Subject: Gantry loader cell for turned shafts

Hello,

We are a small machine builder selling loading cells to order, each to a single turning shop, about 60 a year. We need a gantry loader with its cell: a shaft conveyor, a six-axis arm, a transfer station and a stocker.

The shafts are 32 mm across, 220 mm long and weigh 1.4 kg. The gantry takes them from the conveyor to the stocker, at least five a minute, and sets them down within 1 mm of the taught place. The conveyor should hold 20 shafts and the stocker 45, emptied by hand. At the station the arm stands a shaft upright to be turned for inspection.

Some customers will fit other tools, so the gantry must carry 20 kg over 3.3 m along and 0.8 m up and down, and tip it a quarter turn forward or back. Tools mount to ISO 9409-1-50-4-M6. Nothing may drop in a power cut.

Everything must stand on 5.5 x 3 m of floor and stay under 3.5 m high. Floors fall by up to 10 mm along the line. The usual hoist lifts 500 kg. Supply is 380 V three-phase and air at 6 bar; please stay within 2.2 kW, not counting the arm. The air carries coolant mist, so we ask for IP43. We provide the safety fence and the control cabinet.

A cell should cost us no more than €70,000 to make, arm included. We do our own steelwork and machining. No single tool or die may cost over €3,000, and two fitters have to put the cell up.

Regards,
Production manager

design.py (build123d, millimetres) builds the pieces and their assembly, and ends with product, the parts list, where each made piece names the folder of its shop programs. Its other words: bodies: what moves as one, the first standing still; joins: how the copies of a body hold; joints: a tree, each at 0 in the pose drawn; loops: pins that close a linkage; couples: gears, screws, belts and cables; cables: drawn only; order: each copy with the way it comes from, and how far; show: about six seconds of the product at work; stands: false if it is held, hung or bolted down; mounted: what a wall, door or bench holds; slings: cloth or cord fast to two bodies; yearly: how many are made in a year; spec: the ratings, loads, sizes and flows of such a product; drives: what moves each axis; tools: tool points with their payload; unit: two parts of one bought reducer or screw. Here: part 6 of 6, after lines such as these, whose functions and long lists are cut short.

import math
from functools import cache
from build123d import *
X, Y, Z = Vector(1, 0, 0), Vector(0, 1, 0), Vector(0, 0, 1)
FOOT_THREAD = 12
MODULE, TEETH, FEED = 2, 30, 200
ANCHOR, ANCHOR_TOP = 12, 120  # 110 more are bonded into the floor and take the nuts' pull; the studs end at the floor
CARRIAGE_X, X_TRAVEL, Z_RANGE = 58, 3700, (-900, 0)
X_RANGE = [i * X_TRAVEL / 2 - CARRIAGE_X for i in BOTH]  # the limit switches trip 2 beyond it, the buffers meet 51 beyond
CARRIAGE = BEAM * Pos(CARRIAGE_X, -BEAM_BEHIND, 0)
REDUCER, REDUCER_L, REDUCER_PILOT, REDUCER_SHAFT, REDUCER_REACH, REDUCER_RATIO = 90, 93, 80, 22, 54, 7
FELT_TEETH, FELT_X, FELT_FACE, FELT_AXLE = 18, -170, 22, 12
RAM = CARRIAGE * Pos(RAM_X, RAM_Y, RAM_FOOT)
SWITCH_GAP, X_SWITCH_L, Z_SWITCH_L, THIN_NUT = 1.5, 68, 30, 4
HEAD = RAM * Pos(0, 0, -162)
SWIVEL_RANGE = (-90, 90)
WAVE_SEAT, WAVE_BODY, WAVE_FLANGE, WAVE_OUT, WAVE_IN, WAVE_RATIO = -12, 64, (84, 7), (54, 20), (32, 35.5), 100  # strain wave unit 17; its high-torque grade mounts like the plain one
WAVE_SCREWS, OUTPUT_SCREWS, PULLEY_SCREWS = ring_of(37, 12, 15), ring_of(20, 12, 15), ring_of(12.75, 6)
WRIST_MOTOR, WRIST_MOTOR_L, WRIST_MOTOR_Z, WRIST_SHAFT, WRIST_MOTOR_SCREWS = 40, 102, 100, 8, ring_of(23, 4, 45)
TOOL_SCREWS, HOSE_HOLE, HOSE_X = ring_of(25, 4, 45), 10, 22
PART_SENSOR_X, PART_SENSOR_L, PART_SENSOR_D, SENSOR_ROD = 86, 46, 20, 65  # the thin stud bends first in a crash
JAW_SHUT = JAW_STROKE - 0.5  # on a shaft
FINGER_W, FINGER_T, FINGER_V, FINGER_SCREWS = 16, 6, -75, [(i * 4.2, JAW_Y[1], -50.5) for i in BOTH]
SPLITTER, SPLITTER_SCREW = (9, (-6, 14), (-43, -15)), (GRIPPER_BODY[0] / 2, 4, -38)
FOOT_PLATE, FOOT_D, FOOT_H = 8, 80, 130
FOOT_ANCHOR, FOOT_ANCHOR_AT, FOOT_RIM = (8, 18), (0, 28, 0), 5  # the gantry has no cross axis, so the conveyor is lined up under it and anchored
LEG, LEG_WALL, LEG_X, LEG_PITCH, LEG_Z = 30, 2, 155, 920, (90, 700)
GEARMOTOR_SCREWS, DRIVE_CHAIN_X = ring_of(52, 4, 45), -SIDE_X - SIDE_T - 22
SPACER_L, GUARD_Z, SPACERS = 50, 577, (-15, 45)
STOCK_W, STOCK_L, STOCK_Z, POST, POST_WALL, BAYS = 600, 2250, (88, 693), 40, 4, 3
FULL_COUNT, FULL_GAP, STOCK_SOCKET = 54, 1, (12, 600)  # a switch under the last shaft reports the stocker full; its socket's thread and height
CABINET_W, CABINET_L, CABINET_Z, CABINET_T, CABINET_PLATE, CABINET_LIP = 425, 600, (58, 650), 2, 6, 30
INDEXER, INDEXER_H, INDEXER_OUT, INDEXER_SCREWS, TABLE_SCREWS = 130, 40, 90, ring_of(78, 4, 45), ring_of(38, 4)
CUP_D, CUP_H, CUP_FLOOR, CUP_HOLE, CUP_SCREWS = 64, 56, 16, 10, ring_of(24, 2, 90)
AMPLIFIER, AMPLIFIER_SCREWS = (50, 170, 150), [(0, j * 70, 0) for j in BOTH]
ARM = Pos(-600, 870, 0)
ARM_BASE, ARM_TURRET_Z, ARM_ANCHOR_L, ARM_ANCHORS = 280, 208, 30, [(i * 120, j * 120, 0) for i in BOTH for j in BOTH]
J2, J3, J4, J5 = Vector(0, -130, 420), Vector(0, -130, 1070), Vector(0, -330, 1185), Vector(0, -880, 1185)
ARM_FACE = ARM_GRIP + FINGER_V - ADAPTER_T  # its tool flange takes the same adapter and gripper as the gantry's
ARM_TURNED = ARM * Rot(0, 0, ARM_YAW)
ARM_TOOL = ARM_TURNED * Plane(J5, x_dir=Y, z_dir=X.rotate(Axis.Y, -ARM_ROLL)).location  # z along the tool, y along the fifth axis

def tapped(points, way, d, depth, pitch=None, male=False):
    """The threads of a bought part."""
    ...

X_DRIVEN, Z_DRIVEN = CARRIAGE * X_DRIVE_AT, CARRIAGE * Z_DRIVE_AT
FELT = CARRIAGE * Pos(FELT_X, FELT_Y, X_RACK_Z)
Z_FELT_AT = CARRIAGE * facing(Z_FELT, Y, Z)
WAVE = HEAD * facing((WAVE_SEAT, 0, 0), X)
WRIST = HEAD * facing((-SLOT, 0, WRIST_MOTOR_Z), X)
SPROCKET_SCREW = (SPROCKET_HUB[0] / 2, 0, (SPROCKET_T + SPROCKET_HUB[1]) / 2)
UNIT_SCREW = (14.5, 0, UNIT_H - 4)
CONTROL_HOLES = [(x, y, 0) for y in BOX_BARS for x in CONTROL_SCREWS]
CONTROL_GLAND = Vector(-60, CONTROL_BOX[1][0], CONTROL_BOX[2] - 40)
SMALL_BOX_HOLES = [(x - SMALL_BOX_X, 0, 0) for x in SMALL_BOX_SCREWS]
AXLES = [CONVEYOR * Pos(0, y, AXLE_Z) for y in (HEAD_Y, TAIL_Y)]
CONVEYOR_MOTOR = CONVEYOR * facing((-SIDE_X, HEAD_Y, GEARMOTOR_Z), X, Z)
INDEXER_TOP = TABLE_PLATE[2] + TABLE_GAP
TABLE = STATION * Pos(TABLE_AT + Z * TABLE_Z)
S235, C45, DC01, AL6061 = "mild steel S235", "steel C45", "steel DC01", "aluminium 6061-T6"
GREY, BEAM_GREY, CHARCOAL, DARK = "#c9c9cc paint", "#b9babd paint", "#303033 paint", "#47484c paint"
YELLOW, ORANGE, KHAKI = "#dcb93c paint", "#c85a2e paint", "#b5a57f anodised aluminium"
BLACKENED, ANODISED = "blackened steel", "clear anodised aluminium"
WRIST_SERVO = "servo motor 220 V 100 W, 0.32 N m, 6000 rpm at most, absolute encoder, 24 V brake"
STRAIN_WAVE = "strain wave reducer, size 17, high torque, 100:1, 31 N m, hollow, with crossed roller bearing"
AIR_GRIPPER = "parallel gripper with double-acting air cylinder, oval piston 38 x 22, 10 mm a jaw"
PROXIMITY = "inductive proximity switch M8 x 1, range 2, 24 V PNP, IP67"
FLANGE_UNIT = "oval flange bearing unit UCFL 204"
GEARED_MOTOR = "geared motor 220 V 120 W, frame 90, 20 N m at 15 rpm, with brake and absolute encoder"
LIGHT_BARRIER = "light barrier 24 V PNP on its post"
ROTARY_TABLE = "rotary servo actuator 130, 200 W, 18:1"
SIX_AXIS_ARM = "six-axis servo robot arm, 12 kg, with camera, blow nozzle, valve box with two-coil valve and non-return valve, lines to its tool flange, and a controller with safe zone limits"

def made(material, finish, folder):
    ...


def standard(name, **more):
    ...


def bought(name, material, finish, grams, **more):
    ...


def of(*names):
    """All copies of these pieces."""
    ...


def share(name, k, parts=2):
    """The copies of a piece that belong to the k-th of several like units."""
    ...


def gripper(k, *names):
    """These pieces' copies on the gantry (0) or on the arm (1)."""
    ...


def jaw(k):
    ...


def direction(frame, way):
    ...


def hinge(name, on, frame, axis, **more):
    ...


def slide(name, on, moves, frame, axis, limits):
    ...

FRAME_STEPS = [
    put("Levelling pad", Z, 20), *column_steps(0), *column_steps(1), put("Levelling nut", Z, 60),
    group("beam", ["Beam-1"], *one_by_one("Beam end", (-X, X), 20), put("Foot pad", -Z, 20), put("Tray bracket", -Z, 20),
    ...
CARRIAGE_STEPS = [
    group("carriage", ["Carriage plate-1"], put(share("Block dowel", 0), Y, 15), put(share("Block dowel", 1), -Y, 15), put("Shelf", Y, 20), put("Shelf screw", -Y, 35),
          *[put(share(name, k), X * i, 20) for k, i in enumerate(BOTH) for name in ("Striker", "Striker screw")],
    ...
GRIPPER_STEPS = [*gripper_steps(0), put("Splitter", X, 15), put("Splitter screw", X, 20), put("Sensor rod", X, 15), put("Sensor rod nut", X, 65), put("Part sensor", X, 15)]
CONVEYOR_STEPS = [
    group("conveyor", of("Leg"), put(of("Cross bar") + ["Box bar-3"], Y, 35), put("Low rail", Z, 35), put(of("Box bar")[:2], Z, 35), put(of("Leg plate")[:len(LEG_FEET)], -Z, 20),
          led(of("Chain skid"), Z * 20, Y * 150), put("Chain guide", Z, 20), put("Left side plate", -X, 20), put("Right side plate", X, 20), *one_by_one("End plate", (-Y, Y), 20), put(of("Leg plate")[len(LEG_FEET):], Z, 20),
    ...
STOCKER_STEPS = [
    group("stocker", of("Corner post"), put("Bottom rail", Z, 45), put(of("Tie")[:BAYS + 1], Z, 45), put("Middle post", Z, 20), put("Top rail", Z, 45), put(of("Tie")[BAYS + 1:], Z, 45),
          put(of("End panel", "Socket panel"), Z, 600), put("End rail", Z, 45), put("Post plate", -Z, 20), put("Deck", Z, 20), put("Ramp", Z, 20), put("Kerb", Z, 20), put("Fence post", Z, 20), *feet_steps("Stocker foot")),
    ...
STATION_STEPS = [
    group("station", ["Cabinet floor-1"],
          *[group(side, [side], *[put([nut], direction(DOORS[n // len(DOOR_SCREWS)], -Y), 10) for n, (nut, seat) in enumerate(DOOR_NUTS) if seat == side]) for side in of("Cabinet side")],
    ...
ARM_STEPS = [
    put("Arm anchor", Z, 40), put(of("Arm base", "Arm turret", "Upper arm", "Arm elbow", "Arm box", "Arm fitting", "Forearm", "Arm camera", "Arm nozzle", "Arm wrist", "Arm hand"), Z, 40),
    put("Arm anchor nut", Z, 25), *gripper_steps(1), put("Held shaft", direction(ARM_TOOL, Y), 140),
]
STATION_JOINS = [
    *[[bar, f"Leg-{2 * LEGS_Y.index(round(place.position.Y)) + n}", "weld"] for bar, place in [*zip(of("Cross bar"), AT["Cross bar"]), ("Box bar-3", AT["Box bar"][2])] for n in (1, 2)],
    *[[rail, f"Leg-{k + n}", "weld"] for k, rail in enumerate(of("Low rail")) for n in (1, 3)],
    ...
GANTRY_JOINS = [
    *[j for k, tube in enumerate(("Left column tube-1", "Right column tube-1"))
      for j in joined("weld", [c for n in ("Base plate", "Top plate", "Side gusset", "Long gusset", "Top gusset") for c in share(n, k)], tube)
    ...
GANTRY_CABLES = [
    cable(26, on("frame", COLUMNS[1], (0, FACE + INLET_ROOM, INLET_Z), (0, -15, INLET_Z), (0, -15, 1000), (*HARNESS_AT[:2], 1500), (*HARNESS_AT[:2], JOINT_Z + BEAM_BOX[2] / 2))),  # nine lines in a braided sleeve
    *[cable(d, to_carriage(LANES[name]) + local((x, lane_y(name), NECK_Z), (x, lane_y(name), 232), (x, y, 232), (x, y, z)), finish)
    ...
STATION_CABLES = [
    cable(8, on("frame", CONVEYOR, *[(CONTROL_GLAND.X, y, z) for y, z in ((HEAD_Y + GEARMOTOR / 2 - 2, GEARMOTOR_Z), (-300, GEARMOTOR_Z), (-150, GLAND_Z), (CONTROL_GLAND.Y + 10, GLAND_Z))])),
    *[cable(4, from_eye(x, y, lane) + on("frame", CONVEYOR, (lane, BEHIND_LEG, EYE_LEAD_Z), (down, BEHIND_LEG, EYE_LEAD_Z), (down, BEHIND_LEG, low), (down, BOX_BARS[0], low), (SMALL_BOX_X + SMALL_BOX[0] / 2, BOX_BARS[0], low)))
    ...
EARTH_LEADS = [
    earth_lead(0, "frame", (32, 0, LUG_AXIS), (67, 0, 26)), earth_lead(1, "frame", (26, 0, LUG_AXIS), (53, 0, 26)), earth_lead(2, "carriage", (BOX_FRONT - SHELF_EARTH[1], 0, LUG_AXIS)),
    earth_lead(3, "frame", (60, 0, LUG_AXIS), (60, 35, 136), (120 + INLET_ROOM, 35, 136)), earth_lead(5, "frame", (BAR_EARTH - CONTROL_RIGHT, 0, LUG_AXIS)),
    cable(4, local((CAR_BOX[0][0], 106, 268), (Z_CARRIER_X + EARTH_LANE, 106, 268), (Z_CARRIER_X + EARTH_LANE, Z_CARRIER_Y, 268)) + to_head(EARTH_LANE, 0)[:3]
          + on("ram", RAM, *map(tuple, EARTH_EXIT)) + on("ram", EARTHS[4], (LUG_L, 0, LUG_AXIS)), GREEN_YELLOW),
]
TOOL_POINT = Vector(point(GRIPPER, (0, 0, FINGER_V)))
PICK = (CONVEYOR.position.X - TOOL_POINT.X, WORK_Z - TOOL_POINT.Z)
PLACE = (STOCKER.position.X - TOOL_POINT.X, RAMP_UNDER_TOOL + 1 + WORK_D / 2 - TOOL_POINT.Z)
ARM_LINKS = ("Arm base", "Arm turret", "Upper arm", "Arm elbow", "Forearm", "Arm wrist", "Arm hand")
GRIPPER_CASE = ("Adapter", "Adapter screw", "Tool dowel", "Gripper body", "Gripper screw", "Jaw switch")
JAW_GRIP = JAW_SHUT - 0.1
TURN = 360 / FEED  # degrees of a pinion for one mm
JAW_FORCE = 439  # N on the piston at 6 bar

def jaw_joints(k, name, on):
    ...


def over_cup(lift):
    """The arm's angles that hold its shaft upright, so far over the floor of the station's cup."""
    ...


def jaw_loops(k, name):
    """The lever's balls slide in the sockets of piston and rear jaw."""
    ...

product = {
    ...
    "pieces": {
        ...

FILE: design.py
        "Wave output": bought(STRAIN_WAVE, "bearing steel", "bright steel", 200, threads=tapped([(*p, WAVE_OUT[1]) for p in OUTPUT_SCREWS], -Z, 3, 6)),
        "Wave input": bought(STRAIN_WAVE, "alloy steel", "bright steel", 120, threads=tapped([(*p, -WAVE_IN[1]) for p in PULLEY_SCREWS], Z, 3, 5)),
        "Wave screw": standard("ISO4762 M3x12"),
        "Wrist motor": bought(WRIST_SERVO, "aluminium", "black paint", 600, threads=tapped([(*p, 0) for p in WRIST_MOTOR_SCREWS], Z, 4, 8)),
        "Wrist rotor": bought(WRIST_SERVO, "steel", "bright steel", 95),
        "Wrist motor screw": standard("ISO4762 M4x12"),
        "Small pulley": bought("timing pulley HTD 3M, 20 teeth, bore 8", "aluminium", "bright aluminium", 11, threads=tapped([(WRIST_SHAFT / 2, 0, -4)], X, 4, 5)),
        "Small pulley screw": standard("ISO4026 M4x5"),
        "Large pulley": bought("timing pulley HTD 3M, 40 teeth, flange mounted", "aluminium", "bright aluminium", 21),
        "Large pulley screw": standard("ISO4762 M3x12"),
        "Belt": bought("timing belt HTD 3M 291, 9 wide", "rubber", "black rubber", 7),
        "Swivel body": made(AL6061, ORANGE, "swivel_body"),
        "Output screw": standard("ISO4762 M3x10"),
        "Swivel hub": made(C45, BLACKENED, "swivel_hub"),
        "Hose bush": bought("snap-in bush 15 x 17, grip 13", "PA6", "black plastic", 1),
        "Hub screw": standard("ISO10642 M3x10"),
        "Bearing inner ring": standard("BEARING 6805"),
        "Bearing outer ring": standard("BEARING 6805"),
        "Adapter": made(AL6061, "black anodised aluminium", "adapter"),
        "Adapter screw": standard("ISO4762 M6x12"),
        "Tool dowel": bought("diamond locating pin, small head 6 x 5, shank 8 m6 x 7, hardened and ground", "hardened steel", "bright steel", 3.3),
        "Gripper body": bought(AIR_GRIPPER, "aluminium", KHAKI, 240, threads=tapped([SPLITTER_SCREW], -X, 3, 8)),
        "Gripper screw": standard("ISO4762 M5x16"),
        "Piston": bought(AIR_GRIPPER, "aluminium", "bright aluminium", 105),
        "Jaw switch": bought(AIR_GRIPPER, "PA6", "black plastic", 2),
        "Lever": bought(AIR_GRIPPER, "hardened steel", "bright steel", 7),
        "Jaw": bought(AIR_GRIPPER, "hardened steel", "#b5a57f steel", 58, threads=tapped(FINGER_SCREWS, -Y, 4, 8)),
        "Finger": made("aluminium 7075-T6", KHAKI, "finger"),
        "Finger lining": made("rubber PU", "#b5a57f rubber", "finger_lining"),
        "Finger screw": standard("ISO4762 M4x12"),
        "Splitter": bought("Y splitter M8, two sensors on one plug of four poles, IP67", "PA6", "black plastic", 9),
        "Splitter screw": standard("ISO4762 M3x16"),
        "Sensor rod": bought("stud M5 x 65", "stainless steel", "bright steel", 9, threads=tapped([(0, 0, 10)], -Z, 5, 10, male=True) + tapped([(0, 0, SENSOR_ROD - 10)], Z, 5, 10, male=True)),
        "Sensor rod nut": standard("ISO4032 M5"),
        "Part sensor": bought("diffuse photoelectric sensor 24 V PNP, side looking", "ABS", "black plastic", 25, threads=tapped([(0, 0, 0)], Z, 5, 8)),
        "Leg": made(S235, DARK, "leg"),
        "Leg plate": made(S235, DARK, "leg_plate"),
        "Low rail": made(S235, DARK, "low_rail"),
        "Cross bar": made(S235, DARK, "cross_bar"),
        "Box bar": made(S235, DARK, "box_bar"),
        "Left side plate": made(S235, DARK, "left_side_plate"),
        "Right side plate": made(S235, DARK, "right_side_plate"),
        "End plate": made(S235, DARK, "end_plate"),
        "Chain guide": made(S235, DARK, "chain_guide"),
        "Chain skid": made(S235, DARK, "chain_skid"),
        "Conveyor foot": bought("bolt-down levelling foot 80, stem M12", "steel", "zinc steel", 330, threads=tapped([(0, 0, LEG_Z[0] + 5)], -Z, FOOT_THREAD, 30, male=True)),
        "Conveyor foot nut": standard("ISO4032 M12"),
        "Foot anchor": bought("resin anchor stud M8, drawn above the floor", "steel", "zinc steel", 7, threads=tapped([(0, 0, FOOT_ANCHOR[1])], -Z, FOOT_ANCHOR[0], 15, male=True)),
        "Foot anchor nut": standard("ISO4032 M8"),
        "Head axle": made(C45, BLACKENED, "head_axle"),
        "Tail axle": made(C45, BLACKENED, "tail_axle"),
        "Unit housing": bought(FLANGE_UNIT, "cast iron", "dark green paint", 380),
        "Unit ring": bought(FLANGE_UNIT, "bearing steel", "bright steel", 85, threads=tapped([UNIT_SCREW], -X, 5, 4.5)),
        "Unit set screw": standard("ISO4026 M5x5"),
        "Unit bolt": standard("ISO4762 M10x30", finish=BLACKENED),
        "Unit nut": standard("ISO4032 M10"),
        "Large sprocket": bought("sprocket 08B, 32 teeth, bore 20 with keyway, in timed pairs", "steel", BLACKENED, 800, threads=tapped([SPROCKET_SCREW], -X, 6, 7)),
        "Small sprocket": bought("sprocket 08B, 15 teeth, bore 20 with keyway", "steel", BLACKENED, 260, threads=tapped([SPROCKET_SCREW], -X, 6, 7)),
        "Axle key": bought("parallel key DIN6885 A 6 x 6 x 20, steel C45", "steel C45", "bright steel", 5.3),
        "Sprocket screw": standard("ISO4026 M6x8"),
        "Conveyor chain": bought("roller chain 08B, 416 links, a V attachment with end stop on every eighth", "steel", BLACKENED, 7300),
        "Drive chain": bought("roller chain 08B, 44 links", "steel", BLACKENED, 390),
        "Gearmotor": bought(GEARED_MOTOR, "aluminium", DARK, 5400, threads=tapped([(*p, 0) for p in GEARMOTOR_SCREWS], Z, 6, 14)),
        "Gearmotor shaft": bought(GEARED_MOTOR, "steel", "bright steel", 190),
        "Gearmotor screw": standard("ISO4762 M6x16"),
        "Guard spacer": bought("hexagon spacer M5 x 50, male and female", "steel", "zinc steel", 20, threads=tapped([(0, 0, 0)], -Z, 5, 8, male=True) + tapped([(0, 0, SPACER_L)], -Z, 5, 12)),
        "Chain guard": made(DC01, DARK, "chain_guard"),
        "Guard screw": standard("ISO7380 M5x10"),
        "Control box": bought("control box 220 V with mains inlet, main switch, fuse, 120 W indexing controller with fieldbus and safe torque off, 24 V supply and a socket for the cell's stop circuit", "steel", DARK, 12000, threads=tapped(CONTROL_HOLES, Z, 6, 14) + tapped([CONTROL_GLAND], Y, 16, 10, 1.5)),
        "Motor gland": standard("GLAND M16"),
        "Terminal box": bought("terminal box 120 x 100 x 68 with keyed sockets", "aluminium", CHARCOAL, 700, threads=tapped(SMALL_BOX_HOLES, Z, 6, 14)),
        "Box screw": standard("ISO4762 M6x12"),
        "Button box": bought("push button box 24 V, two-channel emergency stop and reset", "PA6", "black plastic", 150),
        "Button box screw": standard("ISO4762 M5x16"),
        "Eye post": bought(LIGHT_BARRIER, "stainless steel", "grey steel", 105, threads=tapped([(0, 0, 0)], -Z, FOOT_THREAD, FOOT_PLATE, male=True)),
        "Eye": bought(LIGHT_BARRIER, "ABS", "black plastic", 25),
        "Shaft blank": bought("turned shaft 32 x 220, the work", "steel", "bright steel", 1385, prop=True),
        "Corner post": made(S235, DARK, "corner_post"),
        "Middle post": made(S235, DARK, "middle_post"),
        "Bottom rail": made(S235, DARK, "bottom_rail"),
        "Top rail": made(S235, DARK, "top_rail"),
        "End rail": made(S235, DARK, "end_rail"),
        "Tie": made(S235, DARK, "tie"),
        "Post plate": made(S235, DARK, "post_plate"),
        "End panel": made(DC01, DARK, "end_panel"),
        "Socket panel": made(DC01, DARK, "socket_panel"),
        "Deck": made(DC01, DARK, "deck"),
        "Ramp": made(S235, DARK, "ramp"),
        "Kerb": made(S235, DARK, "kerb"),
        "Fence post": made(S235, DARK, "fence_post"),
        "Full switch": bought(PROXIMITY + ", long", "brass", "nickel", 25, threads=tapped([(0, 0, 0)], Z, 8, X_SWITCH_L, 1, True)),
        "Full switch nut": standard("ISO4035 M8x1"),
        "Stocker socket": bought("panel socket M12, four poles, keyed", "brass", "nickel", 18, threads=tapped([(0, 0, 0)], -Z, STOCK_SOCKET[0], 12, 1, True)),
        "Stocker socket nut": standard("ISO4035 M12x1"),
        "Stocker foot": bought("levelling foot 60, stem M12", "steel", "zinc steel", 230, threads=tapped([(0, 0, STOCK_Z[0])], -Z, FOOT_THREAD, 25, male=True)),
        "Stocker foot nut": standard("ISO4032 M12"),
        "Side panel": made(DC01, DARK, "side_panel"),
        "Left front panel": made(DC01, DARK, "left_front_panel"),
        "Right front panel": made(DC01, DARK, "right_front_panel"),
        "Panel screw": standard("ISO7380 M4x8"),
        "Floor stay": made(DC01, "black paint", "floor_stay"),
        "Stay screw": standard("ISO7380 M4x10"),
        "Long fence": made(DC01, YELLOW, "long_fence"),
        "End fence": made(DC01, YELLOW, "end_fence"),
        "Fence screw": standard("ISO7380 M4x10"),
        "Post bolt": standard("ISO7380 M5x16"),
        "Post nut": standard("ISO4032 M5"),
        "Corner bolt": standard("ISO7380 M5x10"),
        "Corner nut": standard("ISO4032 M5"),
        "Cabinet floor": made(S235, BEAM_GREY, "cabinet_floor"),
        "Cabinet roof": made(S235, BEAM_GREY, "cabinet_roof"),
        "Cabinet side": made(DC01, BEAM_GREY, "cabinet_side"),
        "Door nut": standard("CLINCH M4"),
        "Sill": made(DC01, BEAM_GREY, "sill"),
        "Hood": made(DC01, BEAM_GREY, "hood"),
        "Hood end": made(DC01, BEAM_GREY, "hood_end"),
        "Castor": bought("levelling castor, stem M12, let down on its pad", "aluminium", "light grey paint", 400, threads=tapped([(0, 0, CABINET_Z[0])], Z, FOOT_THREAD, 12, male=True)),
        "Castor nut": standard("ISO4035 M12"),
        "Front door": made(DC01, BEAM_GREY, "front_door"),
        "Rear door": made(DC01, BEAM_GREY, "rear_door"),
        "Door screw": standard("ISO7380 M4x8", finish=BLACKENED),
        "Station inlet": bought("mains inlet, heavy-duty connector, keyed, 400 V 16 A", "aluminium", "grey paint", 420),
        "Station inlet screw": standard("ISO4762 M5x16"),
        "Station inlet nut": standard("ISO4032 M5"),
        "Roof gland": standard("GLAND M16"),
        "Amplifier": bought("servo amplifier 220 V 200 W with safe torque off", "aluminium", "black plastic", 900, threads=tapped(AMPLIFIER_SCREWS, Z, 5, 10)),
        "Amplifier screw": standard("ISO4762 M5x12"),
        "Pillar": made(AL6061, ANODISED, "pillar"),
        "Pillar foot screw": standard("ISO4762 M8x20"),
        "Table plate": made(AL6061, ANODISED, "table_plate"),
        "Pillar screw": standard("ISO4762 M8x25"),
        "Indexer": bought(ROTARY_TABLE, "aluminium", "grey paint", 3000, threads=tapped([(*p, 0) for p in INDEXER_SCREWS], -Z, 6, 12)),
        "Indexer flange": bought(ROTARY_TABLE, "steel", "black paint", 1100, threads=tapped([(*p, INDEXER_TOP) for p in TABLE_SCREWS], -Z, 6, 12)),
        "Indexer screw": standard("ISO4762 M6x20"),
        "Table": made(AL6061, "grey anodised aluminium", "table"),
        "Table screw": standard("ISO7380 M6x30"),
        "Cup": made(AL6061, "grey anodised aluminium", "cup"),
        "Cup screw": standard("ISO4762 M6x30"),
        "Arm base": bought(SIX_AXIS_ARM, "cast iron", "#2c2c2e paint", 42000),
        "Arm anchor": bought("resin anchor stud M12, short, drawn above the floor", "steel", BLACKENED, 26, threads=tapped([(0, 0, ARM_ANCHOR_L)], -Z, ANCHOR, 20, male=True)),
        "Arm anchor nut": standard("ISO4032 M12", finish=BLACKENED),
        "Arm turret": bought(SIX_AXIS_ARM, "cast iron", "#2c2c2e paint", 46000),
        "Upper arm": bought(SIX_AXIS_ARM, "aluminium", YELLOW, 19000),
        "Arm elbow": bought(SIX_AXIS_ARM, "aluminium", YELLOW, 20000),
        "Arm box": bought(SIX_AXIS_ARM, "steel", "#c2503c paint", 2500),
        "Arm fitting": bought(SIX_AXIS_ARM, "PA6", "black plastic", 300),
        "Forearm": bought(SIX_AXIS_ARM, "aluminium", YELLOW, 8000),
        "Arm camera": bought(SIX_AXIS_ARM, "aluminium", "black paint", 250),
        "Arm nozzle": bought(SIX_AXIS_ARM, "aluminium", "grey anodised aluminium", 30),
        "Arm wrist": bought(SIX_AXIS_ARM, "aluminium", KHAKI, 1300),
        "Arm hand": bought(SIX_AXIS_ARM, "steel", "#77745a paint", 520, threads=tapped([(*p, ARM_FACE) for p in TOOL_SCREWS], -Z, 6, 10)),
        "Held shaft": bought("turned shaft 32 x 220, the work", "steel", "bright steel", 1385, prop=True),
        "Earth lug": bought("bare ring terminal 6 mm2, M5", "copper, tinned", "tin", 2.2),
        "Earth washer": bought("spring lock washer M5, DIN 127 B", "spring steel", "zinc steel", 0.4),
        "Earth screw": standard("ISO4762 M5x10"),
        "Earth bolt": standard("ISO4762 M5x12"),
        "Earth nut": standard("ISO4032 M5"),
    },
    "bodies": {
        "frame": ["Beam-1"],
        "carriage": of("X block", "X block screw", "Carriage plate", "Shelf", "Rib", "Shelf screw", "Rib front screw", "Rib foot screw", "Drive plate",
            "Block dowel", "Striker", "Striker screw", "Z felt axle", "Neck nut", "Chain support",
            "Drive screw", "Drive washer", "Reducer", "Reducer screw", "X motor", "Z motor", "Motor screw", "X jack screw", "Z jack screw",
            "Jack nut", "Jack block", "Jack block screw", "Felt axle", "Oiler bracket", "Oiler bracket screw", "Oil grommet", "Oiler", "Oiler nut",
            "Oiler screw", "Z stop", "Z stop screw", "Z block", "Z block screw", "X switch", "Z switch", "X switch nut", "Z switch nut",
            "Clip", "Clip screw", "Switch bracket", "Switch bracket screw", "Carriage box", "Carriage box screw", "Valve", "Valve screw", "Cover",
            "Cover lid", "Cover screw", "Channel", "Channel screw", "Swan neck", "Neck insert", "Neck screw", "X grip screw", "Z bracket",
            "Z bracket screw", "Z carrier", "Z tab nut", "Z tab screw") + ["Earth lug-3", "Earth washer-3", "Earth screw-3"],
        "x pinion": of("X pinion") + ["Reducer output-1", "End washer-1", "Pinion screw-1"],
        "z pinion": of("Z pinion") + ["Reducer output-2", "End washer-2", "Pinion screw-2"],
        "x rotor": of("X rotor") + ["Reducer input-1", "Clamp screw-1"],
        "z rotor": of("Z rotor") + ["Reducer input-2", "Clamp screw-2"],
        "felt pinion": of("Felt pinion"),
        "z felt pinion": of("Z felt pinion"),
        "ram": of("Ram", "Z rail", "Z rail screw", "Z rack", "Z rack screw", "Ram cap", "Ram cap screw", "Ram cap bolt", "Ram foot", "Ram foot screw", "Ram foot bolt",
            "Z buffer", "Z dog", "Z dog screw", "Elbow", "Elbow insert", "Elbow screw", "Z grip screw", "Head block", "Head screw",
            "Head dowel", "Head diamond pin", "Drive cheek", "Bearing cheek", "Cheek screw", "Cheek dowel", "Head cover", "Motor cover", "Head cover screw", "Wave housing", "Wave screw",
            "Wrist motor", "Wrist motor screw", "Belt", "Bearing outer ring") + ["Earth lug-5", "Earth washer-5", "Earth screw-5"],
        "swivel": of("Wave output", "Swivel body", "Output screw", "Swivel hub", "Hose bush", "Hub screw", "Bearing inner ring", "Splitter", "Splitter screw",
            "Sensor rod", "Sensor rod nut", "Part sensor") + gripper(0, *GRIPPER_CASE),
        "wave input": of("Wave input", "Large pulley", "Large pulley screw"),
        "wrist rotor": of("Wrist rotor", "Small pulley", "Small pulley screw"),
        "front jaw": ["Piston-1"] + jaw(0), "rear jaw": jaw(1), "lever": ["Lever-1"],
        "arm front jaw": ["Piston-2"] + jaw(2), "arm rear jaw": jaw(3), "arm lever": ["Lever-2"],
        "conveyor": of("Head axle") + [c for name in ("Unit ring", "Unit set screw", "Large sprocket") for c in share(name, 0)] + ["Small sprocket-1", "Sprocket screw-1", "Sprocket screw-2", "Sprocket screw-5", "Axle key-1", "Axle key-2", "Axle key-5"],
        "tail axle": of("Tail axle") + [c for name in ("Unit ring", "Unit set screw", "Large sprocket") for c in share(name, 1)] + ["Sprocket screw-3", "Sprocket screw-4", "Axle key-3", "Axle key-4"],
        "gearmotor": of("Gearmotor shaft") + ["Small sprocket-2", "Sprocket screw-6"],
        "table": of("Indexer flange", "Table", "Table screw", "Cup", "Cup screw"),
        "j1": of("Arm turret"), "j2": of("Upper arm"), "j3": of("Arm elbow", "Arm box", "Arm fitting"),
        "j4": of("Forearm", "Arm camera", "Arm nozzle"), "j5": of("Arm wrist"), "j6": of("Arm hand", "Held shaft") + gripper(1, *GRIPPER_CASE),
    },
    "joins": GANTRY_JOINS + STATION_JOINS,
    "joints": [
        slide("x", "frame", "carriage", CARRIAGE, X, X_RANGE),
        slide("z", "carriage", "ram", RAM, Z, Z_RANGE),
        hinge("swivel", "ram", HEAD, X, range=list(SWIVEL_RANGE)),
        *jaw_joints(0, "", "swivel"),
        hinge("x pinion", "carriage", X_DRIVEN, Z), hinge("x rotor", "carriage", X_DRIVEN, Z), hinge("felt pinion", "carriage", FELT, Z),
        hinge("z pinion", "carriage", Z_DRIVEN, Y), hinge("z rotor", "carriage", Z_DRIVEN, Y), hinge("z felt pinion", "carriage", Z_FELT_AT, Y),
        hinge("wave input", "ram", WAVE, X), hinge("wrist rotor", "ram", WRIST, X),
        hinge("conveyor", "frame", AXLES[0], X), hinge("tail axle", "frame", AXLES[1], X), hinge("gearmotor", "frame", CONVEYOR_MOTOR, X), hinge("table", "frame", TABLE, Z),
        hinge("j1", "frame", ARM, Z, range=[-170, 170]), hinge("j2", "j1", ARM_TURNED * Pos(J2), direction(ARM_TURNED, X), range=[-90, 140]), hinge("j3", "j2", ARM_TURNED * Pos(J3), direction(ARM_TURNED, X), range=[-190, 70]),
        hinge("j4", "j3", ARM_TURNED * Pos(J4), direction(ARM_TURNED, Y), range=[-190, 190]), hinge("j5", "j4", ARM_TOOL, direction(ARM_TOOL, Y), range=[-210, 30]), hinge("j6", "j5", ARM_TOOL, direction(ARM_TOOL, Z), range=[-360, 360]),
        *jaw_joints(1, "arm ", "j6"),
    ],
    "loops": jaw_loops(0, "") + jaw_loops(1, "arm "),
    "couples": [
        {"follows": "x pinion", "drive": "x", "ratio": TURN, "between": ["X pinion-1", "X rack-3"], "unit": True},
        {"follows": "felt pinion", "drive": "x", "ratio": TURN * TEETH / FELT_TEETH, "between": ["Felt pinion-1", "X rack-2"], "unit": True},
        {"follows": "x rotor", "drive": "x pinion", "ratio": REDUCER_RATIO, "between": ["Reducer input-1", "Reducer output-1"], "unit": True},
        {"follows": "z pinion", "drive": "z", "ratio": -TURN, "between": ["Z pinion-1", "Z rack-1"], "unit": True},
        {"follows": "z felt pinion", "drive": "z", "ratio": -TURN * TEETH / FELT_TEETH, "between": ["Z felt pinion-1", "Z rack-1"], "unit": True},
        {"follows": "z rotor", "drive": "z pinion", "ratio": REDUCER_RATIO, "between": ["Reducer input-2", "Reducer output-2"], "unit": True},
        {"follows": "wave input", "drive": "swivel", "ratio": -WAVE_RATIO, "between": ["Wave input-1", "Wave output-1"], "unit": True},
        {"follows": "wrist rotor", "drive": "wave input", "between": ["Small pulley-1", "Large pulley-1"], "belt": "Belt-1"},
        {"follows": "gearmotor", "drive": "conveyor", "between": ["Small sprocket-2", "Small sprocket-1"], "belt": "Drive chain-1"},
        {"follows": "tail axle", "drive": "conveyor", "between": ["Large sprocket-3", "Large sprocket-1"], "belt": "Conveyor chain-1"},
    ],
    "slings": [["X carrier-1", "frame", "carriage"], ["Z carrier-1", "carriage", "ram"]],
    "drives": [
        {"joint": "x", "by": ["X motor-1", "X rotor-1"], "rated": 500, "peak": 1500, "speed": 1500, "brake": True},
        {"joint": "z", "by": ["Z motor-1", "Z rotor-1"], "rated": 665, "peak": 2000, "speed": 1500, "brake": True},
        {"joint": "swivel", "by": ["Wrist motor-1", "Wrist rotor-1"], "rated": 31, "peak": 70, "speed": 180, "brake": True},
        {"joint": "jaws", "by": ["Gripper body-1", "Piston-1"], "rated": JAW_FORCE, "peak": JAW_FORCE, "speed": 60},
        {"joint": "arm jaws", "by": ["Gripper body-2", "Piston-2"], "rated": JAW_FORCE, "peak": JAW_FORCE, "speed": 60},
        {"joint": "conveyor", "by": ["Gearmotor-1", "Gearmotor shaft-1"], "rated": 20, "peak": 20, "speed": 90},
        {"joint": "table", "by": ["Indexer-1", "Indexer flange-1"], "rated": 11, "peak": 24, "speed": 180},
        *[{"joint": f"j{k + 1}", "by": [f"{ARM_LINKS[k]}-1", f"{ARM_LINKS[k + 1]}-1"], "rated": rated, "peak": 2 * rated, "speed": speed, "brake": True}
          for k, (rated, speed) in enumerate(((500, 230), (800, 225), (350, 230), (22, 430), (22, 430), (10, 630)))],
    ],
    # The lined Vs hold the work by their form across the shaft, and by friction along it. The shafts of this cell weigh 1.4 kg
    "tools": [{"on": "Gripper body-1", "at": list(TOOL_POINT), "payload_kg": 20}],
    # Every screw on carriage, ram, head and gripper, and every set screw, goes in with medium thread locker. Prop both columns until the beam is screwed on. Lower the ram onto its stop before its motor comes off
    "order": FRAME_STEPS + CARRIAGE_STEPS + GRIPPER_STEPS + CONVEYOR_STEPS + STOCKER_STEPS + STATION_STEPS + ARM_STEPS,

    # Supply: 3 x 380 V, 16 A into the cabinet, which is left out. It holds the main switch, a breaker for each feed, the PLC, three 220 V servo drives
    # with a braking resistor, those of X and Z without dynamic brakes, a 24 V 5 A supply, the air's filter and dump valve, and the safety relay. One two-channel stop circuit runs through
    # its stop button, the conveyor's, and the door switch of the cell's fence, which is left out too. It stops gantry, conveyor, station and arm in category 1:
    # the drives brake at peak force (X within 61 mm, Z within 35), then the brakes fall and the torque goes off. A limit switch stops its axis the same way.
    # With any part heavier than the shafts, X is set to 400 N and Z to 700 N at most, and both to 1 m/s; they then stop within 100 and 65 mm.
    # The gantry's feeds go through the inlet on the right column.
    #   X motor      drive of 750 W, 4.6 A rated, 14 A peak    4 x 0.75 mm2 with earth and a brake pair (24 V 0.5 A), 8 mm; encoder 5 V, 6 mm
    #   Z motor      drive of 1 kW, 6 A rated, 18 A peak       4 x 0.75 mm2 with earth and a brake pair (24 V 0.5 A, the drive's brake output), 8 mm; encoder, 6 mm
    #   Wrist motor  drive of 100 W, 1.1 A rated, 3.3 A peak   4 x 0.5 mm2 with earth and a brake pair (24 V 0.3 A), 6 mm; encoder, 5 mm
    #   Carriage box 24 V 1 A, earth and fieldbus, 7 mm: six limit and home switches (3 mm each), part sensor and jaw switch by their splitter (3 mm), valve coils and pressure switch (4 mm)
    #   Signal tower 24 V 0.15 A from three PLC outputs, 5 mm
    # Conveyor: 220 V 2 A, fieldbus and stop circuit into its control box, which feeds the gearmotor with its brake and encoder (8 mm), a quarter turn a nest, and, at
    # 24 V 0.5 A, two terminal boxes (6 mm) with the light barriers (4 mm) and the stop button (4 mm). The PLC lets it index only while gantry and arm are clear
    # of the nests, and lets them come down only on a finished index. Stocker: its full switch (3 mm) goes to a PLC input by the socket in its rear panel, and bars the next shaft.
    # Station: 220 V 2 A, fieldbus and stop circuit from its inlet (10 mm) to the amplifier, and on to the actuator (7 mm).
    # Column, beam, carriage, ram, station and conveyor have an earth lead each (4 mm); the faces between ram, foot, head block and cheeks are masked bare, and bond the head.
    # The arm has a controller of its own, which plugs into the back of its base; of its harness only the two dress hoses are drawn
    "cables": GANTRY_CABLES + STATION_CABLES + EARTH_LEADS,
    "show": [
        {"move": {"x": PICK[0], "conveyor": 90, **over_cup(CUP_H)}, "seconds": 1.6},
        {"move": {"z": PICK[1], **over_cup(CUP_H / 2)}, "seconds": 0.9},
        {"move": {"jaws": JAW_GRIP, **over_cup(0.1)}, "seconds": 0.3}, {"move": {"jaws": 0, "arm jaws": -JAW_SHUT}, "seconds": 0.3},
        {"move": {"z": 0}, "seconds": 0.9},
        {"move": {"x": PLACE[0], "swivel": SWIVEL_RANGE[0], "jaws": JAW_GRIP, "table": 180}, "seconds": 2.4},
        {"move": {"z": PLACE[1], "swivel": 0, "arm jaws": 0}, "seconds": 1}, {"move": {"jaws": 0, **over_cup(CUP_H / 2)}, "seconds": 0.3},
        {"move": {"z": 0, **over_cup(CUP_H)}, "seconds": 0.9}, {"move": {"x": 0, **dict.fromkeys(over_cup(0), 0)}, "seconds": 1.3},
    ],
    "spec": {"grams": 1160000, "volts": 380, "watts": 2200, "ip": 43},  # the mass is an estimate: gantry 660 kg, stations and arm 500 kg; the power is without the arm's
    "stands": False,
    # Columns, conveyor and arm are anchored. Stocker and station stand on the floor by their weight
    "mounted": of("Floor anchor", "Levelling pad", "Conveyor foot", "Foot anchor", "Arm anchor", "Arm base"),
}
